We are a consumer brand that sells toys through retail chains, and we want a radio-controlled quadcopter for beginners, made for us under contract.
Most will be flown indoors by children who crash often, so it has to be light, forgiving and cheap to repair.

1. Volume is 100,000 a year. It is a cheap product: after safety, cost matters most.
2. Overall size, propellers and guards included: no more than 320 x 320 mm and 100 mm high. Ready to fly, it weighs 150 g at most.
3. It hovers for about 8 minutes (0.14 h) at about 15 W, from one 3.7 V lithium cell.
4. The cell is changed by hand, without tools. It is charged outside the craft on our USB charger, which has a keyed two-pole connector at 3.5 mm pitch.
5. A second version will carry a 12 g camera under the nose. Leave lift for it, and 40 mm of free height there when the craft stands on the floor.
6. It flies from our 2.4 GHz handset out to 50 m, with climb, pitch, roll and yaw.
7. The propellers are shielded, so that a slow drift into a wall doesn't stop them.
8. A landing from 0.5 m must not throw the cell out.
9. A propeller held fast by a curtain or a hand must not burn a motor or overload the cell.
10. Lights show where the nose is, and can be seen from the front and from above.
11. Propellers, guards and motors are sold as spares, and are changed at home with a small screwdriver and simple aids.
12. European toy and radio rules apply: EN 71-1, EN IEC 62115 and EN 300 328.
13. The maker is a general toy factory with its own toolroom, plastics moulding, painting, printing, welding and assembly lines. Its suppliers cover metal parts, springs, electronics, batteries, textiles, foam and packaging.

**Design reasoning**

**What the craft must lift**

The parts add up to about 135 g: shells 43, motors 20, cell 17, boards and small parts 15, guards 13, rotors 11, carriers with bushes 9, skids 5 and door 3. I aim at 120 g, but size the lift for 135 g. Hover then takes 0.135 x 9.81 / 4 = 0.33 N a rotor, or 0.36 N with the camera. A beginner also needs lift in reserve to stop a fall, even on a half-empty cell.

**Large, slow propellers**

Eight minutes at 15 W from a light cell decides the rotors. For the same lift, hover power falls as the diameter grows. A 65 mm propeller straight on each motor would be the cheapest drive, but it needs about 115/65 = 1.8 times the power of a 115 mm one. That is 27 W and under five minutes. Scaled up to the full 320 mm, the craft would have propellers of about 127 mm and save another tenth, but arms and guards grow too, and the torque rises. I take 115 mm, with the axes in a square of 156 mm. No disc then overlaps the body.

Like hands stand on the diagonals. Speeding up one diagonal and slowing the other steers yaw without pitch or roll.

**Gears between a small motor and a big propeller**

I estimate 3.5 mN m a rotor at 6,000 rpm in hover. A coreless 8.5 x 20 mm motor gives 0.7 mN m an ampere. Driving directly it would take 3.5 / 0.7 = 5 A and lose 5² x 0.4 = 10 W in its winding. One spur stage of 12 and 53 teeth, 4.4 to 1, gives 0.7 x 4.4 x 0.9 = 2.8 mN m an ampere at the rotor.

| At the rotor | Needed | Available |
|---|---|---|
| Hover, 6,000 rpm | 3.5 mN m | 4.5 rated |
| Full power, 8,000 rpm | 3.5 x (8/6)² = 6.2 mN m | 6.5 peak |

Full power passes by only 5% on an estimated torque, so it isn't shown until a rotor is measured. At 7,000 rpm, late in the charge, a rotor lifts 0.33 x (7/6)² = 0.45 N. Four lift 1.36 times the weight, and 1.25 times with the camera.

The teeth are module 0.4 on 13 mm centres. The pinion is nylon and the wheel acetal, which run together dry. The 2 mm stainless shaft turns in two oil-filled bronze bushes, whose outer ends are 10.4 mm apart. The wheel's hub pushes the lift into the lower bush, and the propeller adapter limits the end play to 0.25 mm.

**One carrier for both axes**

The backlash lets the gear centres close by only 0.19 mm. With the motor in one shell and the bushes in the other, the play between the shells and their moulding errors would use that up. So one nylon moulding holds the motor tube and both bush seats. Nylon should stand the motor's heat, about 1 W in hover and 2.2² x 0.4 = 1.9 W at full power (its temperature is to be measured), and is springy enough to grip the can on three ribs and catch it with a finger. A tail and a key in the lower shell stop the carrier turning. Two ribs in the upper shell bear on its tube and take the lift.

**Two shells make body and arms**

Separate arms would add joints at the roots, where a crash bends them. Two ABS shells, parted flat at 57 mm above the floor, form body, arms and pods together. Lift asks little of them: 0.59 N on a 95 mm arm is 56 N mm. Crashes govern, and are to be tested; arms that crack need thicker walls or more ribs. The walls are about 1 mm, with cross ribs in the arms. Eight screws from below close the shells, and four longer guard screws also reach through the upper shell into the lower.

Two polypropylene loop skids, with feet about 80 mm apart, hold the belly 44.5 mm above the floor. That leaves the camera its room.

**Guards only where the walls are**

Full rings would need three times the ring length. The inner sides face the body and the other rotors, so each guard covers only the outward 120 degrees, on three struts. The ring is struck 3 mm inboard of the rotor and clears the blade tips by about 4 mm. The craft measures 2 x (78 - 3 sin 38° + 68.8) = 290 mm across.

Whether this gap is enough stays open. I estimate that 9 N pushes the ring into the blades. The energy is half of 9 N x 4 mm, or 0.018 J, which 135 g carries at about 0.5 m/s.

**Keeping the cell in**

The cell is a 650 mAh pouch of 8 x 25 x 44 mm, lying near the middle of the rotors. In hover it gives 4.2 A, or 15.5 W. With a tenth kept back it lasts 0.585 / 4.2 = 0.139 h.

A sliding lid would need long rails and could jam on a swollen cell. I use a hinged door with a moulded spring catch. The cell lies on it, between two end walls. Foam 1.4 mm thick fills the 1 mm above the cell, and 3 mm foam fills the 2 mm in front. A flange 3.6 mm high along the door's sides and across the latch keeps it straight, so that the catch stays engaged. I estimate 33 N on the door in a 0.5 m landing, and 45 N before the catch lets go. Forced too far open, the door springs off its two stubs and clips on again.

**Current, wires and a blocked propeller**

The board reads each motor's current through a shunt, and its firmware is to hold each to 2.5 A. Four draw 10 A at most, under the cell's 12 A cut-out and the 15 A battery plug. A motor blocked for 0.3 s stops all four. Its winding takes 2.5² x 0.4 x 0.3 = 0.75 J in that time.

Motor leads run in the hollow arms to 3 A plugs, so a motor is changed without soldering. The battery socket hangs on a pigtail long enough to plug outside the bay, and the mated pair is stowed behind the cell. Five small lamp boards light an orange U in the nose and a strip on each arm. The aerial is a 30 mm wire under the canopy.

**Shapes for moulding at this volume**

At 100,000 craft a year, and four times as many drive parts, moulds pay for every plastic piece. The shells open straight up and down, and only the nose window needs a slide. The carrier needs two slides for the wheel's gap, and the door two for its knuckles. Where mould halves slide shut on each other, the faces lean 3 degrees. The shaft is drawn wire with its ends reduced and knurled in dies. Motors, bushes, switch, connectors, fuses and screws are bought.

**Assembly and repair**

1. Build each drive on the bench: bushes, wheel, shaft, adapter, then motor with pinion.
2. Fit switch, lamps, drives and flight board to the lower shell, and plug in the leads.
3. Fit the lenses to the upper shell, close the shells, snap in the skids, then screw on guards and propellers.
4. Stick in the foam, fit and plug the cell, and clip the door on.

A propeller is one screw, and a guard one more. A motor needs the canopy off, which is 16 screws, and a 1 mm pin to push it out. The spare has to come with its pinion and plug fitted. The 16 screws come from hidden wires and a closed body; whether they suit a home repair is still to be asked of you.

**Check against the brief**

- Volume: the processes suit 100,000 a year and the maker's lines and suppliers; mould cavities and cycle times are to be worked out. Cost: not costed; to be priced before release.
- Size: met, 290 x 290 x 85 mm against 320 x 320 x 100 mm.
- Mass: 135 g by estimate against 150 g, but 15 g over my own aim; to be weighed.
- Hover: about 8.4 minutes at 15.5 W by calculation; to be tested.
- Cell changed by hand, connector at 3.5 mm pitch: met; its fit in your charger is to be tested.
- Camera: free height met, 44.5 mm against 40 mm. Lift 1.25 times the weight late in the charge; to be tested. A thrust a fifth lower would leave no reserve, so I measure a rotor before cutting moulds. This version has no camera mount.
- Steering: met in layout; firmware still to be written. Range of 50 m: to be tested with your handset, whose radio protocol I still need.
- Shielding: to be tested. I expect blade contact above about 0.5 m/s, and sooner from a push from below. If a slow drift does it, the struts must be stiffer or the ring wider, for which 15 mm a side is left.
- Landing from 0.5 m: to be tested; 45 N against 33 N by estimate.
- Blocked propeller: provided for in the circuit; to be tested with the firmware. If that hangs or a motor's transistor shorts, a blocked motor draws up to 4.2 / 0.4 = 10.5 A, which the 12 A cut-out lets pass. So each motor has its own fast fuse on the board, rated at the firmware's limit of 2.5 A; whether it blows before the winding burns, on a low cell too, is to be tested. So is whether it lasts through full power and many crashes: full power takes 6.2 / 2.8 = 2.2 A, near its rating, and a blown fuse costs a new flight board. If it doesn't last, it must become one that can be changed.
- Lights: provided at the nose and on all arms; visibility to be tested. All are orange, so from above only the nose's U tells front from rear; the rear arms need another colour.
- Spares: met for guards, and for propellers except that their hands can be swapped. The motor change is long, and I estimate 56 N to press a new one in; to be tested. If that is too much, the spare must be a whole drive. Either propeller hand fits every adapter, and a wrong swap would push one corner down and tip the craft over at take-off. So each blade and its arm carry the same raised letter, T for the anticlockwise hand and H for the clockwise one. Someone who overlooks the letters can still swap them. Motors for the two directions also fit every carrier and socket, with the same result. Both stay open until each direction has its own adapter and motor plug.
- Standards: missed at the battery door, the rest to be tested. The door opens without a tool, and its single catch leaves a lithium cell within a child's reach, so before release opening must be made to take two separate movements at once, still by hand; this makes the door's mould dearer. To be worked out are a second catch that one finger can't free together with the first, its room in the bay, and its hold in a hard landing. The model doesn't have it yet.

design.py (build123d, millimetres) builds the pieces and their assembly, and ends with product, the parts list, where each made piece names the folder of its shop programs. Its other words: bodies: what moves as one, the first standing still; joins: how the copies of a body hold; joints: a tree, each at 0 in the pose drawn; after: joints that move first; holds_by: the pair that keeps a setting, or hand, or load; lifted: off the floor for this move; stops: copies that meet at the end of a range; couples: gears, screws, belts and cables; cables: drawn only; order: each copy with the way it comes from, and how far; show: about six seconds of the product at work; limbs: a latch, tab or flap that bends as part of its piece; yearly: how many are made in a year; spec: the ratings, loads, sizes and flows of such a product; turn: leaves its place by turning; drives: what moves each axis; tools: tool points with their payload; balances: it walks, flies, swims or balances. Part 1 of 2:

FILE: design.py
"""Toy quadcopter: two moulded shells, four geared coreless drives, guards, loop skids, flight board and a cell behind a door."""
import math
from functools import cache

from build123d import *


# ---------------------------------------------------------------- layout
HALF_SPAN = 78  # rotor axes from the middle, in x and in y
POD_ANGLE = 38  # pod, carrier and guard point this far from the x axis
ARM_ROOT, ARM_ANGLE = (16, 6), 51  # an arm's line runs from here to its motor
SEAM = 57  # height of the parting between the shells
WALL = 1.0
DRAFT, SHUT_OFF = 1.0, 3  # of the walls, and of the faces where the mould's halves meet
ROOT_R = WALL / 2  # in the inside corners of walls
CORNERS = {"front left": (-1, -1), "front right": (1, -1), "rear right": (1, 1), "rear left": (-1, 1)}
BLADE_ANGLES = {"front left": -54, "front right": 57, "rear right": -49, "rear left": 51}
HANDS = "THTH"  # the letter on each arm and its propeller, in the order of the corners: T turns anticlockwise, H clockwise
LETTERS = {"T": [(0.45, -2.5), (0.45, 1.6), (1.8, 1.6), (1.8, 2.5)], "H": [(0.9, -0.45), (0.9, -2.5), (1.8, -2.5), (1.8, 2.5), (0.9, 2.5), (0.9, 0.45)]}  # half of each outline
ARM_LETTER, BLADE_LETTER, LETTER_H = 32, 20, 0.3  # along the arm, along the blade, and how far they stand up

# ---------------------------------------------------------------- hull: rails (x, y, z) from nose to tail
RAIL_STEPS = [0, 4, 9, 18, 33, 51, 77, 101, 115, 122]
RIDGE = [(0, -50, 57), (0, -49.3, 61), (0, -47, 65.6), (0, -41, 72), (0, -28, 78.9), (0, -10, 81.1), (0, 16, 77.3), (0, 39, 70.2), (0, 51, 63.4), (0, 54, 57)]
CREASE = [(4, -49.95, 57), (4, -49.25, 61), (4.2, -46.95, 65.6), (4.8, -40.9, 71.9), (6.8, -27.8, 78), (8.5, -10, 79.6), (8.3, 16, 75.9), (6, 38.7, 69.5), (4.4, 50.8, 63.2), (4, 53.9, 57)]
CHEEK = [(10, -49.4, 57), (10, -48.7, 61), (10.2, -46.4, 65.5), (10.7, -40.4, 71.2), (12, -27.4, 75.4), (13.2, -10, 75.4), (13, 16, 72), (11, 38, 67.3), (9.3, 50, 62.5), (9, 53.2, 57)]
SHOULDER = [(15.5, -47.6, 57), (15.5, -47, 61), (15.7, -44.8, 65.2), (16.2, -39.3, 70), (17.2, -27, 72.8), (18.1, -10, 72), (17.9, 16, 68.7), (15.9, 37, 65), (14.1, 48.6, 61.5), (13.5, 51.6, 57)]
WAIST = [(18, -45.4, 57), (18.3, -44, 57), (18.8, -41.4, 57), (19.7, -36.5, 57), (21, -25.5, 57), (21.8, -10, 57), (21.6, 16, 57), (19.4, 35.5, 57), (17.1, 45.5, 57), (16.1, 49.2, 57)]
KEEL = [(0, -50, 57), (0, -49.2, 54.6), (0, -47, 51.8), (0, -41.5, 48), (0, -28, 42.3), (0, -10, 40), (0, 16, 40), (0, 39, 43), (0, 51, 50.6), (0, 54, 57)]
CHIN = [(4, -49.95, 57), (4, -49.15, 54.6), (4, -46.95, 51.8), (4, -41.5, 48), (4, -28, 42.3), (4, -10, 40), (4, 16, 40), (4, 38.9, 43), (4, 50.9, 50.7), (4, 53.9, 57)]
JOWL = [(10, -49.4, 57), (9.9, -48.6, 54.6), (9.8, -46.5, 51.8), (9.3, -41.2, 48), (8.6, -28, 42.4), (8.2, -10, 40.2), (8.2, 16, 40.2), (8.3, 38.5, 43.2), (8.8, 50.2, 51), (9, 53.2, 57)]
JAW = [(15.5, -47.6, 57), (15.4, -46.9, 54.7), (15, -45, 52), (14.1, -40.3, 48.3), (12.6, -28, 43), (12, -10, 41), (12, 16, 41), (12.4, 37.6, 43.8), (13.2, 48.7, 51.6), (13.5, 51.6, 57)]
CHINE = [(17.8, -46.2, 57), (17.9, -45.2, 55.8), (18.1, -43, 54.2), (18.7, -38.3, 51.8), (19.5, -27, 48.8), (19.5, -10, 47.8), (19.3, 16, 47.8), (17.6, 36.3, 49.6), (16.3, 46.8, 54), (15.8, 50.1, 57)]
BEAD = [(0.3, 0.8), (1.5, 0.7), (1.9, -0.4)]  # the raised edge of each flank: outward, and off the skin
BELLY = 44.5
NUB = (18.4, 19.6, -27, -23, 49.4, 46)  # the small lug under the right chine: x, y and z from and to
TAB_X, TAB_H, TAB_L, TAB_ENDS = 6, 1.5, 2.4, (-48.4, 52.1)  # tabs that line the shells up at nose and tail
GATE_POCKET, GATE_POCKET_W, SHELL_GATE, DOOR_GATE_Y = 0.5, 3.5, (94, 82), 8  # the lower shell is relieved opposite the gates of the upper shell and of the door

# ---------------------------------------------------------------- arms: rows (along the arm, half width, lowest z)
ARM_ROWS = [(-6, 12.6, 52.5), (8, 11.6, 52.5), (22, 10.3, 52.5), (36, 9.1, 52.5), (50, 8.1, 52.5), (62, 7.5, 52.4), (72, 7.1, 51.3), (82, 6.8, 48.4)]
CROWN, CROWN_FALL = 70.4, 0.1  # top of the arm at its root, and its fall per mm
ARCH = [(1, 0), (0.94, 0.8), (0.45, 1.2)]  # control points of half the arm's section
# the blend in the corner between arm and flank: rows (z, point on the arm, corner, point on the flank)
HAUNCH_SEAM = (57, (25.9, 33.5), (20.5, 28.1), (19.2, 35.6))
HAUNCH_UPPER = [HAUNCH_SEAM, (60.5, (25.1, 31.7), (20, 26.7), (18.9, 33.7)), (63.5, (23.9, 28.6), (19.8, 24.7), (18.8, 30.3)), (66, (22.4, 24.3), (19.6, 21.9), (18.8, 25.6)), (67.8, (21.3, 19.2), (19.3, 18.2), (18.5, 20.1))]
HAUNCH_LOWER = [HAUNCH_SEAM, (55.2, (25.1, 31.1), (20.3, 26.3), (19.2, 33)), (53.8, (23.7, 26.4), (20.2, 23.1), (19.3, 27.8)), (53.1, (22.5, 20.4), (20, 18.6), (19, 21.4))]
POD_BLEND = 2.5
ARM_SCREW = 31  # along the arm
NEST_D, NEST_H = 5.9, 1.2  # the lower boss's cup, which locates the upper one
ARM_RIBS = (24, 37)

# ---------------------------------------------------------------- pods: rows (z, outboard end, inboard end, half width) about the rotor axis
POD_TOP, POD_FLOOR = 65.3, 44.5
POD_UPPER = [(56.5, 17, -19.4, 14), (59, 16.8, -19.2, 13.85), (61.5, 16.2, -18.7, 13.4), (63.7, 15.2, -17.5, 12.6), (65.6, 13.7, -15.2, 11.2)]
POD_LOWER = [(57.5, 17, -19.4, 14), (54, 16.85, -18.9, 13.85), (50.5, 16.6, -17.6, 13.65), (47.6, 16.25, -15.9, 13.35), (45.7, 15.7, -14.4, 12.85), (44.2, 14.4, -12.4, 11.6)]
POD_CHEEK_X, POD_CHEEK = -5, [(63.2, 5.4, 10.6), (67, 4, 7.4)]  # raised cheeks beside the carrier's bridge: rows (z, half length, half width)
HOLD_DOWN_T = 1.4  # two ribs in the upper pod bear on the motor tube's top
POD_SCREW = 13.4  # the guard's screw, outboard of the rotor
TAIL_SCREW = -22  # the carrier's screw
POD_JOINT = 59  # where the two bosses of the guard's screw meet

# ---------------------------------------------------------------- screws and their bosses
SCREW_D, SCREW_HEAD, PILOT, CLEAR, BOSS_D, WELL_D, SEAT = 1.7, 3.2, 1.3, 1.9, 3.6, 3.6, 1
SMALL_D, SMALL_HEAD, SMALL_PILOT, SMALL_CLEAR, SMALL_BOSS = 1.4, 2.7, 1.1, 1.6, 3.2
SHELL_SCREW_L, GUARD_SCREW_L, BOARD_SCREW_L, PROP_SCREW_L = 6, 14, 4, 5

# ---------------------------------------------------------------- drive
MODULE, PINION_TEETH, GEAR_TEETH, SHIFT = 0.4, 12, 53, 0.3
PINION_THINNING, GEAR_THINNING = 0.04, 0.1  # the backlash lets the centres close by 0.19
CENTRES = MODULE * (PINION_TEETH + GEAR_TEETH) / 2
MOTOR_D, MOTOR_L, MOTOR_SHAFT, MOTOR_OUT, MOTOR_FACE = 8.5, 20, 1, 5, 57.5
PINION_Z, PINION_H = 58.4, 3.6
GEAR_Z, GEAR_H, GEAR_WEB, GEAR_RIM, GEAR_HOLES, GEAR_HOLE_D, GEAR_HOLE_R = 58.9, 2, 0.9, 8.9, 6, 4, 5.8
HUB_D, HUB_FOOT, HUB_TOP = 4.2, 53, 61.3
SHAFT_D, SHAFT_TOP = 2, 76.2
KNURL_D, KNURL_L, KNURL_BORE = 1.85, 3.6, 1.8  # the knurls rise to 1.95, so they pass the bushes and still bite 0.15
TIGHT, SNUG = 0.04, 0.02  # interference of the bushes, and of pinion and plugs
BUSH_D, BUSH_L, BUSH_PROUD, RUN = 4, 3, 0.2, 0.04
END_PLAY = 0.25  # set with a shim when the adapter is pressed on

# ---------------------------------------------------------------- motor carrier
TUBE_D, TUBE_FOOT, TUBE_TOP, TUBE_SEAT, TUBE_BORE = 12.4, 35, 58.4, 46.5, 8.6
SEAT_RIB_W, SEAT_RIB_ANGLE, SEAT_PRESS = 0.8, 105, 0.1  # two ribs spring the slotted tube open by more than the nylon swells, and bed the can on a third
TUBE_SLOT, FRONT_SLOTS, WIRE_SLOTS, WIRE_SLOT_TOP = 1.8, (38, -38), (130, -130), 55.4
CAP_D, CAP_BORE, CAP_TOP, CAP_WINDOW, CAP_SILL = 9.4, 6.6, 67.5, 2.6, 64.6
BRIDGE_W, BRIDGE_FOOT, GEAR_GAP, GEAR_GAP_X = 7.6, 64.5, 62.3, -11.2
CROWN_D, CROWN_TOP, POST_D = 10.3, 71.5, 6.2
TAIL_W, TAIL_T, KEY_W, KEY_OUT, KEY_PLAY = 4.6, 1.4, 2, 1.8, 0.05  # tail and key lie in two notches of the lower shell's collar, and clock the drive
ADAPTER_FOOT = CROWN_TOP + BUSH_PROUD + END_PLAY
HOOK_W, HOOK_GRIP, HOOK_TOP = 1.4, 0.6, MOTOR_FACE - MOTOR_L - 0.3  # the catch under the motor
HOOK_PAD, HOOK_PRESS = 2.4, 0.25  # above the catch the finger's pad is drawn into the can: it springs, so it grips warm or cold
PLAY = 0.15  # of the carrier in the shells
COLLAR_D, COLLAR_FOOT = TUBE_D + 2 * (PLAY + WALL), 50  # the lower shell's collar is a closed ring down to here, and carries the pod past the tube

# ---------------------------------------------------------------- propeller: rows (radius, leading edge y and z, trailing edge y and z, thickness)
BLADE_ROOT = [(0, 3.8, 83.2, -3.8, 83.2, 1.8), (4.5, 4.2, 83.5, -4.6, 82.2, 1.6), (10, 5.2, 83.8, -7.6, 79.6, 1.35), (15, 6, 83.9, -10.6, 77.2, 1.15)]
BLADE = [BLADE_ROOT[-1], (28, 5.6, 83.7, -9, 78.2, 1.05), (42, 4.7, 83.4, -7.1, 79.3, 0.95), (54, 3.9, 83.1, -5.4, 80.3, 0.9)]
BLADE_TIP = [BLADE[-1], (56, 3.7, 83.05, -4.2, 80.8, 0.9), (57.4, 3.1, 83, -1.2, 82, 0.9)]
CAMBER = 0.06
PROP_HUB_D, PROP_FOOT, PROP_SEAT = 6, 72.1, 81.8
PROP_MOUTH_D, PROP_MOUTH_TOP = 4.9, 72.9  # the hub's mouth leads the adapter in and clears its gate
ADAPTER_D, ADAPTER_FLATS, ADAPTER_STEP, ADAPTER_TOP = 4, 3, 77, 80.7

# ---------------------------------------------------------------- guard: a flat outline between two dishes (radius, z)
GUARD_R, GUARD_X, RING_W, RING_CORNER, GUARD_SWEEP = 68.8, -3, 3.9, 5, 60  # the ring is struck from GUARD_X, inboard of the rotor, and clears the blades by 4.4
GUARD_FOOT, GUARD_ROOT, GUARD_LIP = 66.2, (15, 69.4), 1  # the struts deepen toward their root: its radius and z
DISH_TOP = [(48.5, 68.7), (55, 70.2), (60, 73.6), (65, 79), (69.4, 82.6)]
DISH_UNDER = [(48.5, GUARD_FOOT), (55, 67.3), (60, 70.4), (65, 75.4), (69.4, 79.6)]
STRUT_W, STRUT_FLARE, CHANNEL_FROM, GUARD_WEB = 3.3, 4.2, 58, 1.6
RING_RIBS, RING_RIB_W, RING_RIB_OUT = (20, 40), 2, 0.6  # ribs part the ring's inner face into pockets, at these angles to each side
LIP_LAND, LIP_LAND_ARC = 76, (3.5, 53.5)  # between the struts the ring's inner lip ends on a flat land: its z, and its angles
GUARD_HUB_R, GUARD_HORN, GUARD_BOSS_D, GUARD_BOSS_TOP, GUARD_SEAT = 9.6, 2, 5.2, 71, 67.4
GUARD_PEG_R, GUARD_PEG_D, GUARD_PEG_L, FOOTING_D = 8.2, 2, 2.4, 4

# ---------------------------------------------------------------- skid: stations (y, z, width across, thickness) from one leg's top to the runner's middle
SKID_TOP, SKID_Y = 52, 20
PEG_W, PEG_T, PEG_ROOT, PEG_SLIT, PEG_BARB, PEG_HEAD = 6.4, 3.6, 0.6, 1.2, 0.4, 1.5  # oblong split pegs, whose barbs ride over their sockets' tops
SKID = [(SKID_Y, 53.5, 8.4, 4.2), (20.5, 48.5, 10.8, 4.2), (22, 43, 10.6, 4.1), (24.8, 35.5, 8, 3.9), (28.4, 27, 5.8, 3.6), (32.2, 18.5, 4.7, 3.4), (35.2, 11, 4.2, 3.2), (36.2, 6.2, 4, 3.2), (34.8, 2.7, 3.9, 3.2), (31, 1.6, 3.9, 3.2), (24, 1.7, 4, 3.1), (12, 2.1, 4, 3), (0, 2.3, 4, 3)]
SKID_LEAN = [(-6, 43), (1.6, 38.9), (8, 36.1), (16, 34.1), (26, 32.4), (35, 30.4), (43, 27.7), (49, 25.8), (55, 25.2), (62, 25.2)]  # z, x of the middle
SKID_X, SKID_BOW = 25.3, 2

# ---------------------------------------------------------------- lenses and lamps
NOSE_WINDOW = [(12.8, 60.8), (15, 61.5), (15.6, 68.9), (14.1, 69.9), (13.4, 65.3), (12.6, 64.6)]
NOSE_FLANGE = [(12, 59.6), (12, 65.8)]
NOSE_BACK = -32
LENS_FROM, LENS_TO, LENS_W, LENS_TIP, LENS_PROUD, LENS_SUNK = 40, 70, 5.4, 2.6, 0.2, 1
LEG_T, LEG_L, BARB = 1, 4.4, 0.35  # the arm lens's snap legs
LAMP_L, LAMP_W, LAMP_R, LAMP_HOLE, LAMP_PAD, LAMP_AT, LAMP_Z = 22, 5.6, 0.5, 8, (-8.2, 0.9), 54.5, 57.4
LAMP_PIN, LAMP_PIN_D = -0.5, 1.2  # a pin keeps the lamp board from turning about its screw
NOSE_LAMP = (-41.5, 62)  # y, z

# ---------------------------------------------------------------- bay, door, board and switch
BAY_HALF, BAY_FRONT, BAY_REAR, BAY_ROOF, ROOF_END = 13.9, -33, 35.5, 54.5, 22  # behind ROOF_END the bay opens into the tail, where the leads' slack lies
CELL, CELL_END = (25, 44, 8), 19.8  # an 802542 pouch with its protection board, and the y of its rear end
CELL_ROOM, CELL_PAD, CELL_CUSHION, FOAM_R = 46, (16, 14, 1.4), (22, 7, 3), 3  # between the end walls; foam over the cell and in front of it
CELL_LEAD_X, CELL_NOTCH = -7.8, 4  # where the cell's leads pass the rear end wall
HINGE_Y, KNUCKLE_R, KNUCKLE_L, STUB_D = -30.1, 2.3, 2.8, 2.4
KNUCKLE_MOUTH, MOUTH_SLANT = 2.1, 25  # forced past its stop, the door is levered off its two stubs through the slanted mouths before it can break, and clips on again
HINGE_Z = BELLY + KNUCKLE_R
DOOR_GAP, DOOR_LIP, DOOR_OPEN = 0.25, 1.6, 103
FLANGE_T, FLANGE_TOP, FLANGE_RAMP = 0.9, HINGE_Z + KNUCKLE_R, 4  # the door's flange keeps it straight under the cell in a hard landing, so that its catch holds
CELL_GUIDES, GUIDE_PLAY, GUIDE_LEAD = (-16, 12), 0.5, 0.7  # ribs on the bay's sides, at these y, centre the cell within the flange
LATCH_W, LATCH_T, LATCH_IN, LATCH_OUT, LATCH_TOP, LATCH_BARB, LATCH_SWING = 14, 1, 29.8, 33.9, 54.8, 0.8, 8
LATCH_EAR, LATCH_TRAVEL = 2.4, 1.4  # the tab's two ears meet the door's plate before the spring yields
BOARD_HALF, BOARD_FRONT, BOARD_REAR, BOARD_T, BOARD_Z, BOARD_R = 16, -29, 21, 1, 58.4, 3
BOARD_HOLES = [(x, y) for x in (-12.8, 12.8) for y in (-25.8, 17.8)]
BOARD_PINS, BOARD_PIN_D, PIN_PLAY = [(-12.8, -20), (9, 19)], 1.5, 0.1  # two pins, so that the board lies one way only
MOTOR_SOCKET_AT, LAMP_SOCKET_AT = (12, 10.6), (12.8, 3.2)
MOTOR_FUSE, MOTOR_FUSE_AT = (3.2, 1.6, 0.6), (6.5, 10.6)  # one beside each motor's socket
NOSE_SOCKET_AT, SWITCH_SOCKET_AT, PIGTAIL_AT = (-6.6, -26.4), (7.8, -26.4), (0, 17.2)
AERIAL_AT, AERIAL_L = (4, -27.4), 30
# plugs: length, width, socket's height, height when mated, pitch, pin hole
MOTOR_PLUG, LAMP_PLUG, CELL_PLUG = (7.4, 5.75, 7, 9.8, 2.5, 1), (4.25, 3.2, 4.2, 5.7, 1.25, 0.5), (7.5, 4, 8, 14, 3.5, 1.2)
CELL_PLUG_Y = 25.6  # the mated pair lies across the bay, behind the cell
SWITCH_AT, SWITCH, LEVER, SWITCH_TRAVEL, SWITCH_PITCH = (16.9, -10, 48.6), (8.5, 3.7, 3.5), (2, 1.5, 6), 2, 2.5  # beside the bay, with its lever down
THIN_WIRE, MOTOR_WIRE, CELL_WIRE = 0.7, 0.8, 1.3

LOW = (Align.CENTER, Align.CENTER, Align.MIN)
HIGH = (Align.CENTER, Align.CENTER, Align.MAX)


# ================================================================ places and plain forms
def corner_place(at, angle, sx, sy):
    turn = math.degrees(math.atan2(sy * math.sin(math.radians(angle)), sx * math.cos(math.radians(angle))))
    return Location((sx * at[0], sy * at[1], 0), (0, 0, turn))


PODS = [corner_place((HALF_SPAN, HALF_SPAN), POD_ANGLE, *signs) for signs in CORNERS.values()]
ARMS = [corner_place(ARM_ROOT, ARM_ANGLE, *signs) for signs in CORNERS.values()]
POD, ARM = PODS[2], ARMS[2]  # the shells are drawn for this corner and mirrored
ON_SEAM = Plane.XY.offset(SEAM)


def polar(r, angle, x=0):
    return (x + r * math.cos(math.radians(angle)), r * math.sin(math.radians(angle)))


GUARD_PEGS = [polar(GUARD_PEG_R, way * GUARD_SWEEP) for way in (1, -1)]


def crown(along):
    return CROWN - CROWN_FALL * along


def pillar(x, y, d, z0, z1, draft=DRAFT):
    """Round, d across at z0, and narrowing toward z1 by the draft (widening, if that is negative)."""
    h, base = abs(z1 - z0), Plane((x, y, z0), x_dir=(1, 0, 0), z_dir=(0, 0, z1 - z0))
    return Solid.make_cone(d / 2, d / 2 - h * math.tan(math.radians(draft)), h, base) if draft else Solid.make_cylinder(d / 2, h, base)


def slab(x0, x1, y0, y1, z0, z1, draft=DRAFT):
    """Square, with these sides at z0, and narrowing toward z1 in the same way."""
    lean = abs(z1 - z0) * math.tan(math.radians(draft))
    rims = [Wire.make_polygon([(x0 + k, y0 + k, z), (x1 - k, y0 + k, z), (x1 - k, y1 - k, z), (x0 + k, y1 - k, z)]) for k, z in ((0, z0), (lean, z1))]
    walls = [Face(Wire.make_polygon([a @ 0, a @ 1, b @ 1, b @ 0])) for a, b in zip(*(rim.order_edges() for rim in rims))]
    return sewn([*walls, *map(Face, rims)])


def oblong(x, y, long, wide, z0, z1, draft=DRAFT):
    """Round ended, long in x and wide in y at z0, and narrowing toward z1 in the same way."""
    with BuildPart() as form:
        with BuildSketch(Plane((x, y, z0), x_dir=(1, 0, 0), z_dir=(0, 0, z1 - z0))):
            SlotOverall(long, wide)
        extrude(amount=abs(z1 - z0), taper=draft)
    return form.solid()


def sewn(faces):
    return Solid(Shell(faces)).fix()


def upright(edges):
    return edges.filter_by(lambda e: abs((e % 0.5).Z) > 0.9)


def both_sides(points):
    return [*points, *((-a, b) for a, b in reversed(points))]


def letter(name, x):
    """The outline of a letter that reads along an arm or a blade, with its middle at x."""
    return [(x + high, wide) for wide, high in both_sides(LETTERS[name])]


def four_ways(*shapes):
    """Shapes of the rear right corner, with their mirror images in the other three."""
    side = [*shapes, *(s.mirror(Plane.XZ) for s in shapes)]
    return [*side, *(s.mirror(Plane.YZ) for s in side)]


def beside_seam(solid, side):
    return solid.split(ON_SEAM, Keep.TOP if side > 0 else Keep.BOTTOM)


# ================================================================ the skin; side is 1 above the seam and -1 below, wall gives the room inside
def rail(points):
    return Edge.make_spline([Vector(p) for p in points], parameters=RAIL_STEPS)


def bead_rails(points, side):
    """Three rails beside the shoulder or the jaw, which give the flank its raised edge."""
    ways = [Vector(b) - Vector(a) for a, b in zip([points[0], *points], [*points[1:], points[-1]])]
    ways[0], ways[-1] = Vector(0, 0, side), Vector(0, 0, -side)
    off = [Vector(0, -side * w.Z, side * w.Y).normalized() for w in ways]
    return [[Vector(p) + Vector(out, 0, 0) + n * high for p, n in zip(points, off)] for out, high in BEAD]


def sunk(rails, wall, side):
    """The rails of a faceted skin, moved inward by the wall."""
    steps = [a + (b - a) * k / 2 for a, b in zip(RAIL_STEPS, RAIL_STEPS[1:]) for k in (0, 1)] + RAIL_STEPS[-1:]
    grid = [[Vector(r.geom_adaptor().Value(s)) for s in steps] for r in rails]
    moved = []
    for i, row in enumerate(grid):
        points = []
        for k, p in enumerate(row):
            along = Vector(rails[i].geom_adaptor().DN(steps[k], 1))
            before = p - grid[i - 1][k] if i else Vector(1, 0, 0)
            after = grid[i + 1][k] - p if i + 1 < len(grid) else before
            m, n = (across.cross(along).normalized() * side for across in (before, after))
            if i + 1 == len(grid):
                m = n = Vector(along.Y, -along.X, 0).normalized()
            q = p - (m + n) * (wall / (1 + m.dot(n)))
            points.append(Vector(q.X if i else 0, q.Y, SEAM if abs(p.Z - SEAM) < 1e-6 else q.Z))
        moved.append(Edge.make_spline(points, parameters=steps))
    return moved


@cache
def hull(side, wall=0.0):
    inner, edge = ([RIDGE, CREASE, CHEEK], SHOULDER) if side > 0 else ([KEEL, CHIN, JOWL], JAW)
    bead, outer = bead_rails(edge, side), [WAIST] if side > 0 else [CHINE, WAIST]
    if wall:
        corner = [Vector(p) + (Vector(p) - Vector(q)).normalized() * BEAD[1][0] for p, q in zip(edge, inner[-1])]
        rails = sunk([rail(r) for r in (*inner, corner, *outer)], wall, side)
    else:
        rails = [rail(r) for r in (*inner, edge, *bead[:2 if side < 0 else 3], *outer)]
    groups = [rails[:2], rails[1:4], *zip(rails[3:], rails[4:])]
    facets = [Shell.make_loft([Wire([r]) for r in group], ruled=len(group) == 2).face() for group in groups]
    rim = [e for f in facets for e in f.edges() if all(abs((e @ t).Z - SEAM) < 1e-3 for t in (0.2, 0.5, 0.8))]
    solid = sewn([*facets, *(f.mirror(Plane.YZ) for f in facets), Face(Wire([*rim, *(e.mirror(Plane.YZ) for e in rim)]))])
    return solid if side > 0 else solid.split(Plane.XY.offset(BELLY + wall), Keep.TOP)


def arm(side, wall=0.0):
    sections = []
    for along, half, lowest in ARM_ROWS:
        foot = SEAM - side * 0.3
        high = (crown(along) if side > 0 else lowest) - side * wall - foot
        arch = Edge.make_bezier(*[(along, y * (half - wall), foot + z * high) for y, z in both_sides(ARCH)])
        sections.append(Wire([arch, Edge.make_line(arch @ 1, arch @ 0)]))
    return beside_seam(Solid.make_loft(sections), side).moved(ARM).split(Plane.ZX, Keep.TOP)


def egg(z, nose, tail, half):
    turns = [math.radians(180 + 30 * k) for k in range(12)]
    reach = lambda t: (nose - tail) / 2 * math.cos(t) + (nose + tail) / 2 * math.cos(t) ** 2
    points = [(reach(t), half * math.sin(t) * (1 - 0.28 * min(math.cos(t), 0) ** 2), z) for t in turns]
    return Wire([Edge.make_spline(points, periodic=True, parameters=list(range(13)))])


def pod(side, wall=0.0):
    rows, sections = POD_UPPER if side > 0 else POD_LOWER, []
    for a, row, b in zip([rows[0], *rows], rows, [*rows[1:], rows[-1]]):
        inward = [wall * math.hypot(1, (b[i] - a[i]) / (b[0] - a[0])) for i in (1, 2, 3)]
        sections.append(egg(row[0], row[1] - inward[0], row[2] + inward[1], row[3] - inward[2]))
    end = Plane.XY.offset(POD_TOP - wall if side > 0 else POD_FLOOR + wall)
    with BuildPart() as cup:
        add(beside_seam(Solid.make_loft(sections), side).split(end, Keep.BOTTOM if side > 0 else Keep.TOP))
        if wall and side < 0:
            fillet(cup.faces().sort_by(Axis.Z)[0].edges(), ROOT_R)
    return cup.solid().moved(POD)


def pod_cheeks(wall=0.0):
    with BuildPart() as cheeks:
        for z, long, wide in POD_CHEEK:
            with BuildSketch(Plane.XY.offset(z - wall)), Locations((POD_CHEEK_X, 0)):
                Ellipse(wide - wall, long - wall, rotation=90)
        loft()
    return cheeks.solid().moved(POD)


def haunch(side):
    sections = []
    for z, *points in HAUNCH_UPPER if side > 0 else HAUNCH_LOWER:
        a, corner, b = (Vector(x, y, z) for x, y in points)
        back = corner - Vector(1, 2, 0)
        sections.append(Wire([Edge.make_bezier(a, corner, b), Edge.make_line(b, back), Edge.make_line(back, a)]))
    return Solid.make_loft(sections)


def limb_outside(side):
    """Arm and pod as one body, blended where they meet."""
    with BuildPart() as limb:
        add([arm(side), pod(side)])
        fillet([e for e in limb.edges(Select.NEW) if abs((e @ 0.5).Z - SEAM) > 0.01], POD_BLEND)
        add(haunch(side))
    return limb.solid()


def on_pod(*shapes):
    return [s.moved(POD) for s in shapes]


def on_arm(*shapes):
    return [s.moved(ARM) for s in shapes]


def lens_outline(grow=0.0):
    """The arm lens seen from above: blunt at the body, pointed at the pod."""
    a, b, half, tip = LENS_FROM - grow, LENS_TO + grow, LENS_W / 2 + grow, LENS_TIP / 2 + grow
    side = [(a, tip), (a + 1.4, half), (b - 5, half), (b, tip)]
    return [*side, *((x, -y) for x, y in reversed(side))]


def on_crown(outline, low, high):
    """An upright prism whose ends follow the arm's crown, from low to high above it."""
    return Solid.extrude(Face(Wire.make_polygon([(x, y, crown(x) + low) for x, y in outline])), (0, 0, high - low))


def strip(x0, x1, half):
    return [(x0, half), (x1, half), (x1, -half), (x0, -half)]


def nose_prism(outline, grow=0.0):
    """The nose lens's U, drawn through the nose from the front."""
    face = Face(Wire.make_polygon([(x, -60, z) for x, z in both_sides(outline)]).offset_2d(grow, kind=Kind.INTERSECTION) if grow else Wire.make_polygon([(x, -60, z) for x, z in both_sides(outline)]))
    return Solid.extrude(face, (0, NOSE_BACK + 60, 0))


# ================================================================ upper shell
@cache
def upper_outside():
    with BuildPart() as limb:
        add([limb_outside(1), pod_cheeks()])
        add(on_pod(pillar(POD_SCREW, 0, GUARD_BOSS_D - 0.4, GUARD_FOOT, POD_TOP - 4.5, -DRAFT), *(pillar(x, y, FOOTING_D, GUARD_FOOT, POD_TOP - 0.5, -DRAFT) for x, y in GUARD_PEGS)))  # the guard's footings
    with BuildPart() as outside:
        add([hull(1), *four_ways(limb.solid())])
    return outside.solid()


@cache
def upper_room():
    """The hollow of the upper shell, round its bosses, ribs and lens seats."""
    with BuildPart() as limb:
        add([arm(1, WALL), pod(1, WALL), pod_cheeks(WALL)])
        add(on_pod(pillar(POD_SCREW, 0, BOSS_D, POD_JOINT, POD_TOP, -DRAFT), pillar(TAIL_SCREW, 0, BOSS_D, SEAM, POD_TOP, -DRAFT)), mode=Mode.SUBTRACT)
        add(on_arm(pillar(ARM_SCREW, 0, BOSS_D, SEAM, CROWN, -DRAFT)), mode=Mode.SUBTRACT)
        add(on_arm(*(slab(x - 0.45, x + 0.45, -12, 12, crown(x) - 4.5, CROWN, -DRAFT) for x in ARM_RIBS)), mode=Mode.SUBTRACT)
        add(on_arm(on_crown(lens_outline(WALL), -LENS_SUNK - WALL, 0)), mode=Mode.SUBTRACT)
        for x, end in ((LENS_FROM - WALL, LENS_FROM), (LENS_TO, LENS_TO)):  # catches for the lens's barbs
            add(on_arm(slab(x - 0.05, x + WALL + 0.05, -2, 2, crown(end) - LENS_SUNK - LEG_L + 1.1, CROWN, -0.6)), mode=Mode.SUBTRACT)
        add(on_arm(on_crown(strip(LENS_FROM - 0.05, LENS_TO + 0.05, LENS_TIP / 2), -LENS_SUNK - LEG_L, -LENS_SUNK)))  # the slot under the lens
        add(on_pod(pillar(TAIL_SCREW, 0, PILOT, SEAM, SEAM + 4.6, 0), pillar(POD_SCREW, 0, CLEAR, POD_JOINT - 0.5, POD_TOP - 3, 0)))
        add([*on_arm(pillar(ARM_SCREW, 0, PILOT + 0.1, SEAM, SEAM + 8, 0.6)), *on_pod(pillar(-CENTRES, 0, TUBE_D + 2 * PLAY, SEAM, TUBE_TOP + PLAY))])
        for side in (-1, 1):
            across = sorted((side * (CAP_D / 2 + 0.5), side * TUBE_D))
            add(on_pod(slab(-CENTRES - HOLD_DOWN_T / 2, -CENTRES + HOLD_DOWN_T / 2, *across, TUBE_TOP, POD_TOP, -DRAFT)), mode=Mode.SUBTRACT)
    with BuildPart() as room:
        add([hull(1, WALL), *four_ways(*limb.solids())])
    return room.part


def keyhole(grow):
    """What the carrier shows above the pod."""
    with BuildSketch() as sketch:
        Circle(CROWN_D / 2 + grow)
        with Locations((-CENTRES, 0)):
            Circle(CAP_D / 2 + grow)
        Rectangle(CENTRES, BRIDGE_W + 2 * grow, align=(Align.MAX, Align.CENTER))
    return sketch.face()


@cache
def upper_openings():
    with BuildPart() as steel:
        add(on_pod(Solid.extrude(keyhole(PLAY).moved(Pos(0, 0, CAP_TOP)), (0, 0, POD_TOP - 5 - CAP_TOP)), pillar(POD_SCREW, 0, CLEAR, GUARD_FOOT, POD_TOP - 3, 0)))
        add(on_pod(*(pillar(x, y, GUARD_PEG_D + 0.2, GUARD_FOOT, POD_TOP - WALL, 0) for x, y in GUARD_PEGS)))
        add(on_arm(on_crown(lens_outline(0.1), -LENS_SUNK, 2)))
    return four_ways(*steel.solids())


def make_upper_shell():
    with BuildPart() as shell:
        add(upper_outside())
        add(upper_room(), mode=Mode.SUBTRACT)
        add([*upper_openings(), nose_prism(NOSE_WINDOW)], mode=Mode.SUBTRACT)
        add([on_crown(letter(hand, ARM_LETTER), -WALL / 2, LETTER_H).moved(place) for place, hand in zip(ARMS, HANDS)])
    return shell.part


# ================================================================ lower shell
@cache
def lower_outside():
    with BuildPart() as collar:  # where an arm runs into its motor tube
        add(pillar(-CENTRES, 0, COLLAR_D, SEAM, COLLAR_FOOT, 0.6))
        fillet(collar.edges().sort_by(Axis.Z)[0], ROOT_R)
    with BuildPart() as outside:
        add([hull(-1), *four_ways(limb_outside(-1))])
        fillet([e for e in outside.edges(Select.NEW) if abs((e @ 0.5).Y) < SKID_Y and (e @ 0.5).Z < SEAM - WALL], ROOT_R)  # where the arms leave the flanks
        add([slab(*NUB, 2), *four_ways(oblong(SKID_X, SKID_Y, PEG_W + 2.4, PEG_T + 2.2, SKID_TOP, SKID_TOP + 1.8, -10))])  # the lug, and the skids' pads
        add(four_ways(*on_pod(collar.solid())))
    return outside.solid()


def pilot_pin(x, y, d, seat, floor):
    """A pointed pin on a shoulder, which locates a board before its screws go in."""
    with BuildPart() as pin:
        add([pillar(x, y, d + 0.6, seat, floor, -0.6), pillar(x, y, d, seat, seat + BOARD_T + 0.3, 0)])
        chamfer(pin.edges().sort_by(Axis.Z)[-1], 0.3)
    return pin.solid()


def lower_pod_fittings():
    """The collar and the bosses in one pod."""
    under_tail, floor = SEAM - TAIL_T, POD_FLOOR
    with BuildPart() as collar:  # round the motor tube, notched for the carrier's tail and key, and for the wires
        add([pillar(-CENTRES, 0, COLLAR_D, SEAM - 0.2, floor, -DRAFT), pillar(-CENTRES, 0, TUBE_D + 6 * WALL, floor, floor + WALL, 0)])
        fillet(collar.faces().filter_by(Axis.Z).sort_by(Axis.Z)[1].inner_wires()[0].edges(), ROOT_R)
        for ends, wide in (((TAIL_SCREW, -CENTRES), TAIL_W), ((-CENTRES, 0), KEY_W)):
            add(slab(*ends, -wide / 2 - KEY_PLAY, wide / 2 + KEY_PLAY, under_tail, SEAM, -12), mode=Mode.SUBTRACT)
        with Locations((-CENTRES, 0, SEAM - 5)), PolarLocations(TUBE_D / 2, 1, WIRE_SLOTS[1]):
            Box(5, TUBE_SLOT + 1.6, 5, align=LOW, mode=Mode.SUBTRACT)
    return on_pod(collar.solid(), pillar(TAIL_SCREW, 0, WELL_D + 2 * WALL, under_tail, floor, -DRAFT), pillar(POD_SCREW, 0, BOSS_D, POD_JOINT, floor, -DRAFT))


def lower_arm_fittings():
    """The bosses, the ribs and the skid's socket in one arm."""
    return [
        *on_arm(pillar(ARM_SCREW, 0, NEST_D, SEAM + NEST_H, BELLY, -DRAFT), pillar(LAMP_AT + LAMP_HOLE, 0, SMALL_BOSS, LAMP_Z, BELLY, -DRAFT)),
        *on_arm(slab(LAMP_AT - 7, LAMP_AT - 6, -2, 2, LAMP_Z, BELLY, -DRAFT), *(slab(x - 0.45, x + 0.45, -12, 12, SEAM - 2.2, BELLY, -DRAFT) for x in ARM_RIBS)),
        *on_arm(pilot_pin(LAMP_AT + LAMP_PIN, 0, LAMP_PIN_D, LAMP_Z, BELLY)),
        oblong(SKID_X, SKID_Y, PEG_W + 2.2, PEG_T + 2.2, SEAM, SKID_TOP, -DRAFT),
    ]


def hinge_stubs():
    """The door turns on two stubs that stand in from the bay's walls."""
    with BuildPart() as stub:
        with BuildSketch(Plane.YZ.offset(BAY_HALF - DOOR_GAP - KNUCKLE_L)), Locations((HINGE_Y, HINGE_Z)):
            Circle(STUB_D / 2)
        extrude(amount=KNUCKLE_L + DOOR_GAP + WALL / 2)
        chamfer(stub.faces().sort_by(Axis.X)[0].edges(), 0.3)
    return [stub.solid(), stub.solid().mirror(Plane.YZ)]


def stub_windows():
    """The way of the steel that forms each stub's top, down through the bay's roof."""
    half = STUB_D / 2 + 0.3
    with BuildPart() as window:
        add(slab(BAY_HALF - DOOR_GAP - KNUCKLE_L - 0.1, BAY_HALF + 0.2, HINGE_Y - half, HINGE_Y + half, HINGE_Z, SEAM - 0.5, -SHUT_OFF))
        fillet(upright(window.edges()), ROOT_R)
    return [window.solid(), window.solid().mirror(Plane.YZ)]


def latch_window():
    """The opening in the bay's rear wall, over whose sill the door's barb catches."""
    return slab(-LATCH_W / 2 - 0.6, LATCH_W / 2 + 0.6, BAY_REAR - WALL, BAY_REAR + 3, BELLY + WALL, SEAM, -SHUT_OFF)


def lower_hull_fittings():
    """The bay with the board's bosses and pins, the switch's cradle and the tabs."""
    (long, wide, high), (x, y, z), outer = SWITCH, SWITCH_AT, BAY_HALF + WALL
    with BuildPart() as pads:  # behind the hinge's stubs
        add(slab(-outer - WALL / 2, outer + WALL / 2, BAY_FRONT - WALL / 2, HINGE_Y + KNUCKLE_R + WALL, BAY_ROOF + WALL, BELLY, -0.6))
        fillet(upright(pads.edges()), ROOT_R + WALL)
    with BuildPart() as well:  # under the switch, for its lever
        add(slab(x - wide / 2 - 0.1, x + 2 * wide, y - long / 2 + 0.8, y + long / 2 - 0.8, BELLY + WALL, z + high, -DRAFT))
        fillet(well.edges() - well.edges().group_by(Axis.Z)[-1], ROOT_R)
    with BuildPart() as bay:
        add(slab(-outer, outer, BAY_FRONT - WALL, BAY_REAR + WALL, BELLY, BAY_ROOF + WALL))
        fillet(bay.edges() - bay.edges().group_by(Axis.Z)[0], ROOT_R + WALL)
        add(slab(BAY_HALF + WALL / 2, x + wide, y - long / 2 - 1, y + long / 2 + 1, z + 2.6, BELLY, -DRAFT))  # the cradle
        fillet(upright(bay.edges(Select.NEW)), 1.5 * ROOT_R)
        add(slab(-outer - WALL, x + 2 * wide, BAY_FRONT - 2 * WALL, BAY_REAR + 2 * WALL, BELLY, BELLY + WALL))  # the belly round them
        fillet(bay.faces().filter_by(Axis.Z).sort_by(Axis.Z)[1].inner_wires()[0].edges().filter_by(lambda e: (e @ 0.5).X < x + wide), ROOT_R)
        add([slab(x - wide / 2 - 0.1, x + 2 * wide, y - long / 2 - 0.1, y + long / 2 + 0.1, z, z + high, -DRAFT), well.part], mode=Mode.SUBTRACT)
        add([pillar(*at, SMALL_BOSS, BOARD_Z, BELLY, -DRAFT) for at in BOARD_HOLES])
        add([pilot_pin(*at, BOARD_PIN_D, BOARD_Z, BAY_ROOF + WALL / 2) for at in BOARD_PINS])
        add(pads.part)
        add([latch_window(), *stub_windows()], mode=Mode.SUBTRACT)
        add(hinge_stubs())
    with BuildPart() as tabs:
        for x in (-TAB_X, TAB_X):
            for end in TAB_ENDS:
                out = math.copysign(1, end)
                add([slab(x - 0.45, x + 0.45, *sorted((end - out * TAB_L, end + out * reach)), top, BELLY, -0.6) for reach, top in ((0, SEAM + TAB_H), (WALL, SEAM))])
    return [bay.solid(), *tabs.solids()]


def nose_posts():
    """Two slotted posts that hold the nose lamp."""
    y, z = NOSE_LAMP
    with BuildPart() as posts:
        for x in (-LAMP_L / 2, LAMP_L / 2):
            add(slab(x - 1.2, x + 1.2, y - 1.6, y + 1.6, z, BELLY, -0.6))
        with Locations((0, y, z - LAMP_W / 2)):
            Box(LAMP_L + 0.2, BOARD_T + 0.2, LAMP_W, align=LOW, mode=Mode.SUBTRACT)
    return posts.solids()


def tube_way():
    """The motor tube passes through the pod's floor."""
    return pillar(-CENTRES, 0, TUBE_D + 2 * PLAY, SEAM, POD_FLOOR - 1, 0.6).moved(POD)


def guard_pilot():
    return pillar(POD_SCREW, 0, PILOT + 0.1, POD_JOINT, POD_JOINT - 6.4, 0.6).moved(POD)


@cache
def lower_room():
    """The hollow of the lower shell, up to the seam, round all that stands in it."""
    with BuildPart() as limb:
        add([arm(-1, WALL), pod(-1, WALL)])
        add(lower_arm_fittings(), mode=Mode.SUBTRACT)
        fillet(limb.edges(Select.NEW).filter_by(lambda e: (e @ 0.5).Z < SEAM - WALL), ROOT_R)
        add(lower_pod_fittings(), mode=Mode.SUBTRACT)
        add([tube_way(), beside_seam(guard_pilot(), -1)])
        add(on_arm(pillar(LAMP_AT + LAMP_HOLE, 0, SMALL_PILOT, SEAM, LAMP_Z - 4, 0)))
        x, y = SHELL_GATE
        add(slab(x - 1.5, x + 1, y - GATE_POCKET_W / 2, y + GATE_POCKET_W / 2, SEAM - GATE_POCKET, SEAM, -10))
    with BuildPart() as room:
        add(hull(-1, WALL))
        add(nose_posts(), mode=Mode.SUBTRACT)
        fillet(room.edges(Select.NEW).filter_by(lambda e: (e @ 0.5).Z < SEAM - WALL), ROOT_R)
        add(four_ways(*limb.solids()))
        add(lower_hull_fittings(), mode=Mode.SUBTRACT)
        add([pillar(x, y, SMALL_PILOT, SEAM, BAY_ROOF + 0.7 * WALL, 0) for x, y in BOARD_HOLES])  # blind, so that no point reaches the cell
    return room.part


@cache
def lower_studs():
    """What stands above the seam, with its holes."""
    above = slab(-120, 120, -120, 120, SEAM, SEAM + 12, 0)
    with BuildPart() as limb:
        add([*lower_arm_fittings(), *lower_pod_fittings()])
        add(above, mode=Mode.INTERSECT)
        add([guard_pilot(), *on_arm(pillar(LAMP_AT + LAMP_HOLE, 0, SMALL_PILOT, SEAM, POD_TOP, 0), pillar(ARM_SCREW, 0, BOSS_D + 0.2, SEAM, SEAM + NEST_H, -6))], mode=Mode.SUBTRACT)
    with BuildPart() as middle:
        add([*lower_hull_fittings(), *nose_posts()])
        add(above, mode=Mode.INTERSECT)
        add([pillar(x, y, SMALL_PILOT, SEAM, POD_TOP, 0) for x, y in BOARD_HOLES], mode=Mode.SUBTRACT)
    return [*middle.solids(), *four_ways(*limb.solids())]


def bay_room():
    """The bay, round two cross walls that take the cell's whole end faces in a crash and stop the shut door."""
    inner, over = BAY_HALF - 2 * DOOR_GAP - KNUCKLE_L, HINGE_Z + KNUCKLE_R + 0.6
    front, rib = CELL_END - CELL_ROOM - WALL, inner / 2
    with BuildPart() as whole:
        add(slab(-BAY_HALF, BAY_HALF, BAY_FRONT, BAY_REAR, BELLY, BAY_ROOF))
        fillet(whole.edges() - whole.edges().group_by(Axis.Z)[0], ROOT_R)
    with BuildPart() as guides:
        for y in CELL_GUIDES:
            add(slab(CELL[0] / 2 + GUIDE_PLAY, BAY_HALF + WALL, y - WALL / 2, y + WALL / 2, BAY_ROOF, over, 0.6))
        chamfer(guides.edges().filter_by(Axis.Y).group_by(Axis.Z)[0].group_by(Axis.X)[0], GUIDE_LEAD)
        mirror(about=Plane.YZ)
    with BuildPart() as bay:
        for x0, x1 in ((-BAY_HALF, -rib - 0.35), (0.35 - rib, rib - 0.35), (rib + 0.35, BAY_HALF)):  # between two ribs that back the front wall
            add(slab(x0, x1, BAY_FRONT, front + 0.1, BELLY, BAY_ROOF))
        for y0, y1 in ((front + WALL - 0.05, CELL_END + 0.15), (CELL_END + WALL, BAY_REAR)):
            add(slab(-BAY_HALF, BAY_HALF, y0, y1, BELLY, BAY_ROOF))
        fillet(bay.edges() - bay.edges().group_by(Axis.Z)[0], ROOT_R)
        ways = [slab(-BAY_HALF - WALL, BAY_HALF + WALL, HINGE_Y, ROOF_END, BELLY, BELLY + WALL, 0),  # the door
                slab(-inner, inner, BAY_FRONT, front + 0.1, BELLY, over),  # its lip, as it opens
                slab(-BAY_HALF - WALL, BAY_HALF + WALL, front + WALL - 0.4, CELL_END + 0.5, BELLY + WALL, BELLY + WALL + 0.6, 45),  # the cell's lead-in
                slab(CELL_LEAD_X - CELL_NOTCH / 2, CELL_LEAD_X + CELL_NOTCH / 2, CELL_END - WALL, ROOF_END, BELLY, BAY_ROOF - 0.8),  # its leads
                *(slab(*sorted((side * inner, side * 2 * BAY_HALF)), HINGE_Y, 0, BELLY, over) for side in (-1, 1)),  # the knuckles, as they come off their stubs
                *(slab(*sorted((side * (BAY_HALF - 2 * DOOR_GAP - FLANGE_T - ROOT_R), side * 2 * BAY_HALF)), CELL_END - WALL, ROOF_END, BELLY, over) for side in (-1, 1))]  # the door's flange
        add([way & whole.part for way in ways])
        add(slab(WALL - BAY_HALF, BAY_HALF - WALL, ROOF_END, BAY_REAR - WALL, BAY_ROOF, BAY_ROOF + WALL))
        add(slab(0, BAY_HALF + GATE_POCKET, DOOR_GATE_Y - GATE_POCKET_W / 2, DOOR_GATE_Y + GATE_POCKET_W / 2, BELLY, BELLY + WALL + 0.2))
        add([latch_window(), *stub_windows(), *hinge_stubs(), *guides.solids()], mode=Mode.SUBTRACT)
    return bay.solids()


@cache
def lower_openings():
    """Bay, screw wells, skid sockets and the switch's slot, all open from below."""
    with BuildPart() as limb:
        for place, x, top in ((POD, TAIL_SCREW, SEAM - TAIL_T), (ARM, ARM_SCREW, SEAM)):
            add([s.moved(place) for s in (pillar(x, 0, WELL_D, top - SEAT, BELLY + 2, -DRAFT), pillar(x, 0, CLEAR, top - SEAT, top, 0))])
        add([oblong(SKID_X, SKID_Y, PEG_W, PEG_T, SEAM, SKID_TOP - 1, -0.6), oblong(SKID_X, SKID_Y, PEG_W + 0.8, PEG_T + 0.8, SKID_TOP - 0.1, SKID_TOP + 0.5, 38)])
    x, y, z = SWITCH_AT
    long, wide = LEVER[0] + SWITCH_TRAVEL + 1, LEVER[1] + 1
    return [*bay_room(), slab(x - wide / 2, x + wide / 2, y - long / 2, y + long / 2, BELLY, z, SHUT_OFF), *four_ways(*limb.solids())]


def make_lower_shell():
    with BuildPart() as shell:
        add(lower_outside())
        add(lower_room(), mode=Mode.SUBTRACT)
        add(lower_studs())
        add(lower_openings(), mode=Mode.SUBTRACT)
    return shell.part


# ================================================================ lenses
def make_nose_lens():
    with BuildPart() as flange:
        add(hull(1, WALL + 0.03))
        add(nose_prism(NOSE_FLANGE), mode=Mode.INTERSECT)
    with BuildPart() as lens:
        add(hull(1, 0.1))
        add(nose_prism(NOSE_WINDOW, -0.1), mode=Mode.INTERSECT)
        add(flange.part)
        add(hull(1, 2 * WALL + 0.1), mode=Mode.SUBTRACT)
    return lens.part

def make_arm_lens():
    with BuildPart() as lens:
        add(on_crown(lens_outline(), -LENS_SUNK, LENS_PROUD))
        chamfer(lens.faces().sort_by(SortBy.AREA)[-2:].sort_by(Axis.Z)[-1].edges(), 0.4)
        for end, out in ((LENS_FROM, -1), (LENS_TO, 1)):  # snap legs
            top = crown(end) - LENS_SUNK
            catch = top - LEG_L + 1.05
            with BuildSketch(Plane.XZ):
                Polygon((end, top + 0.3), (end - out * (LEG_T + 0.1), top + 0.3), (end - out * LEG_T, top - LEG_L - 0.2), (end - out * 0.1, top - LEG_L - 0.2),
                        (end + out * (BARB + 0.05), catch - 0.3), (end + out * (BARB + 0.05), catch), (end, catch), align=None)
            extrude(amount=LENS_TIP / 2 - 0.15, both=True)
    return lens.part


# ================================================================ drive
def hook_shadow():
    """The way of the steel that forms the hook's top. It ends as the cap's third window, where a 1 mm pin goes down beside the pinion to push the motor out."""
    blade = slab(-CENTRES - TUBE_D, -CENTRES - MOTOR_D / 2 + HOOK_GRIP + 0.1, -HOOK_W / 2 - 0.1, HOOK_W / 2 + 0.1, HOOK_TOP, CAP_TOP, -SHUT_OFF)
    return blade & pillar(-CENTRES, 0, MOTOR_D + 1.4, HOOK_TOP, CAP_TOP, -0.6)


def make_carrier():
    x = -CENTRES
    with BuildPart() as coring:  # keeps the crown's wall thin
        add(pillar(0, 0, CROWN_D - 2 * WALL, BRIDGE_FOOT, CROWN_TOP - 1.8))
        add([pillar(0, 0, POST_D, BRIDGE_FOOT, CROWN_TOP, -0.6).rotate(Axis.Z, 180), slab(-CROWN_D, 0, -0.6, 0.6, BRIDGE_FOOT, CROWN_TOP, -DRAFT)], mode=Mode.SUBTRACT)
    with BuildPart() as carrier:
        add(pillar(x, 0, TUBE_D, TUBE_TOP, TUBE_FOOT, 0.6))
        fillet(carrier.edges().sort_by(Axis.Z)[0], 0.6)
        add(pillar(x, 0, CAP_D, TUBE_TOP, CAP_TOP))
        with BuildSketch(Plane.XY.offset(BRIDGE_FOOT)):
            Rectangle(CENTRES, BRIDGE_W, align=(Align.MAX, Align.CENTER))
        extrude(amount=CAP_TOP - BRIDGE_FOOT, taper=DRAFT)
        fillet(carrier.faces().sort_by(Axis.Z)[-1].edges(), 0.6)
        add([pillar(0, 0, CROWN_D, BRIDGE_FOOT, CROWN_TOP), pillar(0, 0, POST_D, BRIDGE_FOOT, HUB_TOP + BUSH_PROUD)])
        fillet(carrier.edges().group_by(Axis.Z)[-1], 1.3)
        add(coring.part, mode=Mode.SUBTRACT)
        add(slab(x + CAP_D / 2 - 1, -POST_D / 2 + 0.6, -0.6, 0.6, BRIDGE_FOOT, GEAR_GAP))  # rib under the bridge
        with BuildSketch(Plane.XY.offset(SEAM - TAIL_T)):  # the tail is clamped between the shells' bosses
            with Locations(((TAIL_SCREW + x) / 2, 0)):
                SlotCenterToCenter(x - TAIL_SCREW, TAIL_W)
            with Locations((TAIL_SCREW, 0)):
                Circle(CLEAR / 2, mode=Mode.SUBTRACT)
        extrude(amount=TAIL_T)
        add(slab(x, x + TUBE_D / 2 + KEY_OUT, -KEY_W / 2, KEY_W / 2, SEAM - TAIL_T, TUBE_TOP, 0))  # key
        # seat of an 8520 coreless motor: a push fit on three straight ribs, up to a shoulder; the rib toward the wheel sets the gears' centres
        add(pillar(x, 0, TUBE_BORE, MOTOR_FACE, TUBE_SEAT - 1, -0.6), mode=Mode.SUBTRACT)
        for angle, press in ((0, 0), (SEAT_RIB_ANGLE, SEAT_PRESS), (-SEAT_RIB_ANGLE, SEAT_PRESS)):
            with Locations(Location((x, 0, 0), (0, 0, angle))):
                add(slab(MOTOR_D / 2 - press, TUBE_D / 2 - WALL, -SEAT_RIB_W / 2, SEAT_RIB_W / 2, MOTOR_FACE, TUBE_SEAT - 1, 0))
        add([pillar(x, 0, MOTOR_D + 1, TUBE_FOOT, TUBE_SEAT - 0.6, 0.6), pillar(x, 0, MOTOR_D + 0.7, TUBE_SEAT - 0.6, TUBE_SEAT + 0.3, 33),
             pillar(x, 0, CAP_BORE, MOTOR_FACE, CAP_TOP - WALL, 0.6)], mode=Mode.SUBTRACT)
        for angles, top in ((FRONT_SLOTS, TUBE_SEAT - 0.6), (WIRE_SLOTS, WIRE_SLOT_TOP)):
            for angle in angles:
                with Locations(Location((x, 0, 0), (0, 0, angle))):
                    add(slab(2, TUBE_D, -TUBE_SLOT / 2, TUBE_SLOT / 2, top, TUBE_FOOT, -DRAFT), mode=Mode.SUBTRACT)
        for angle in (90, 270):
            with Locations(Location((x, 0, 0), (0, 0, angle))):
                add(slab(CAP_BORE / 2 - 0.4, CAP_D, -CAP_WINDOW / 2, CAP_WINDOW / 2, CAP_SILL, CAP_TOP, -DRAFT), mode=Mode.SUBTRACT)
        add(hook_shadow(), mode=Mode.SUBTRACT)
        side = x - MOTOR_D / 2  # the inboard finger springs aside for the motor, catches under it and presses on its side
        with BuildSketch(Plane.XZ):
            Polygon((side - 0.9, TUBE_FOOT), (side - 0.45, TUBE_FOOT), (side + HOOK_GRIP, HOOK_TOP - 0.5), (side + HOOK_GRIP, HOOK_TOP), (side + HOOK_PRESS, HOOK_TOP),
                    (side + HOOK_PRESS, HOOK_TOP + HOOK_PAD), (side - 0.9, HOOK_TOP + HOOK_PAD + 1), align=None)
        extrude(amount=HOOK_W / 2, both=True)
        add(slab(GEAR_GAP_X, -POST_D, -CAP_D, CAP_D, TUBE_TOP, GEAR_GAP, 0), mode=Mode.SUBTRACT)  # the wheel reaches the pinion here
        # seats of two sintered bushes 2 x 4 x 3
        add([pillar(0, 0, BUSH_D - TIGHT, HUB_TOP, HUB_TOP + BUSH_L, 0), pillar(0, 0, SHAFT_D + 1, HUB_TOP, CROWN_TOP), pillar(0, 0, BUSH_D - TIGHT, CROWN_TOP, CROWN_TOP + BUSH_PROUD - BUSH_L, 0),
             pillar(0, 0, BUSH_D + 0.5, CROWN_TOP, CROWN_TOP - 0.3, 45), pillar(0, 0, BUSH_D + 0.5, HUB_TOP + BUSH_PROUD, HUB_TOP + BUSH_PROUD + 0.3, 45)], mode=Mode.SUBTRACT)
    return carrier.part


def toothed(teeth, shift, thinning):
    """The outline of a spur wheel with 20 degree involute teeth, one of them on +x."""
    pitch, pressure = MODULE * teeth / 2, math.radians(20)
    base, root, tip = pitch * math.cos(pressure), pitch - MODULE * (1.25 - shift), pitch + MODULE * (1 + shift) - 0.03
    involute = lambda a: math.tan(a) - a
    at_base = (MODULE * (math.pi / 2 + 2 * shift * math.tan(pressure)) - thinning) / (2 * pitch) + involute(pressure)
    half = lambda r: math.degrees(at_base - involute(math.acos(min(base / r, 1))))
    middle, edges = (root + tip) / 2, []
    for k in range(teeth):
        turn = 360 * k / teeth
        rise, fall = ([polar(r, turn + way * half(r)) for r in (root, middle, tip)] for way in (-1, 1))
        edges += [Edge.make_three_point_arc(*rise), Edge.make_line(rise[2], fall[2]), Edge.make_three_point_arc(*fall[::-1]), Edge.make_line(fall[0], polar(root, turn + 360 / teeth - half(root)))]
    return Face(Wire(edges))


def make_pinion():
    with BuildPart() as pinion:
        extrude(toothed(PINION_TEETH, SHIFT, PINION_THINNING), amount=PINION_H, dir=(0, 0, 1))
        Hole((MOTOR_SHAFT - SNUG) / 2)
        Cone(MOTOR_SHAFT / 2 + 0.3, MOTOR_SHAFT / 2 - 0.1, 0.4, align=LOW, mode=Mode.SUBTRACT)
    return pinion.part


def make_main_gear():
    with BuildPart() as gear:
        extrude(toothed(GEAR_TEETH, -SHIFT, GEAR_THINNING).moved(Location((0, 0, GEAR_Z), (0, 0, 180 + 180 / GEAR_TEETH))), amount=GEAR_H, dir=(0, 0, 1))
        add(pillar(0, 0, 2 * GEAR_RIM, GEAR_Z, GEAR_Z + GEAR_H - GEAR_WEB, 5), mode=Mode.SUBTRACT)
        with Locations((0, 0, GEAR_Z)), PolarLocations(GEAR_HOLE_R, GEAR_HOLES):
            Cylinder(GEAR_HOLE_D / 2, GEAR_H, align=LOW, mode=Mode.SUBTRACT)
        add([pillar(0, 0, HUB_D, GEAR_Z + GEAR_H - GEAR_WEB, HUB_FOOT), pillar(0, 0, BUSH_D, GEAR_Z + GEAR_H, HUB_TOP, 5)])
        add([pillar(0, 0, KNURL_BORE, HUB_FOOT, HUB_TOP, 0), pillar(0, 0, KNURL_D + 0.5, HUB_TOP, HUB_TOP - 0.3, 45)], mode=Mode.SUBTRACT)
    return gear.part


def shaft_profile():
    """Radius and z: a journal between two thinner, pointed ends."""
    end, journal, point = KNURL_D / 2, (SHAFT_D - RUN) / 2, 0.3
    return [(0, HUB_FOOT), (end - point, HUB_FOOT), (end, HUB_FOOT + point), (end, HUB_TOP - 0.2), (journal, HUB_TOP), (journal, ADAPTER_FOOT), (end, ADAPTER_FOOT + 0.2),
            (end, SHAFT_TOP - point), (end - point, SHAFT_TOP), (0, SHAFT_TOP)]


def make_rotor_shaft():
    """Knurled at both ends, where the gear and the adapter grip it."""
    with BuildPart() as shaft:
        with BuildSketch(Plane.XZ):
            Polygon(*shaft_profile(), align=None)
        revolve(axis=Axis.Z)
    return shaft.part
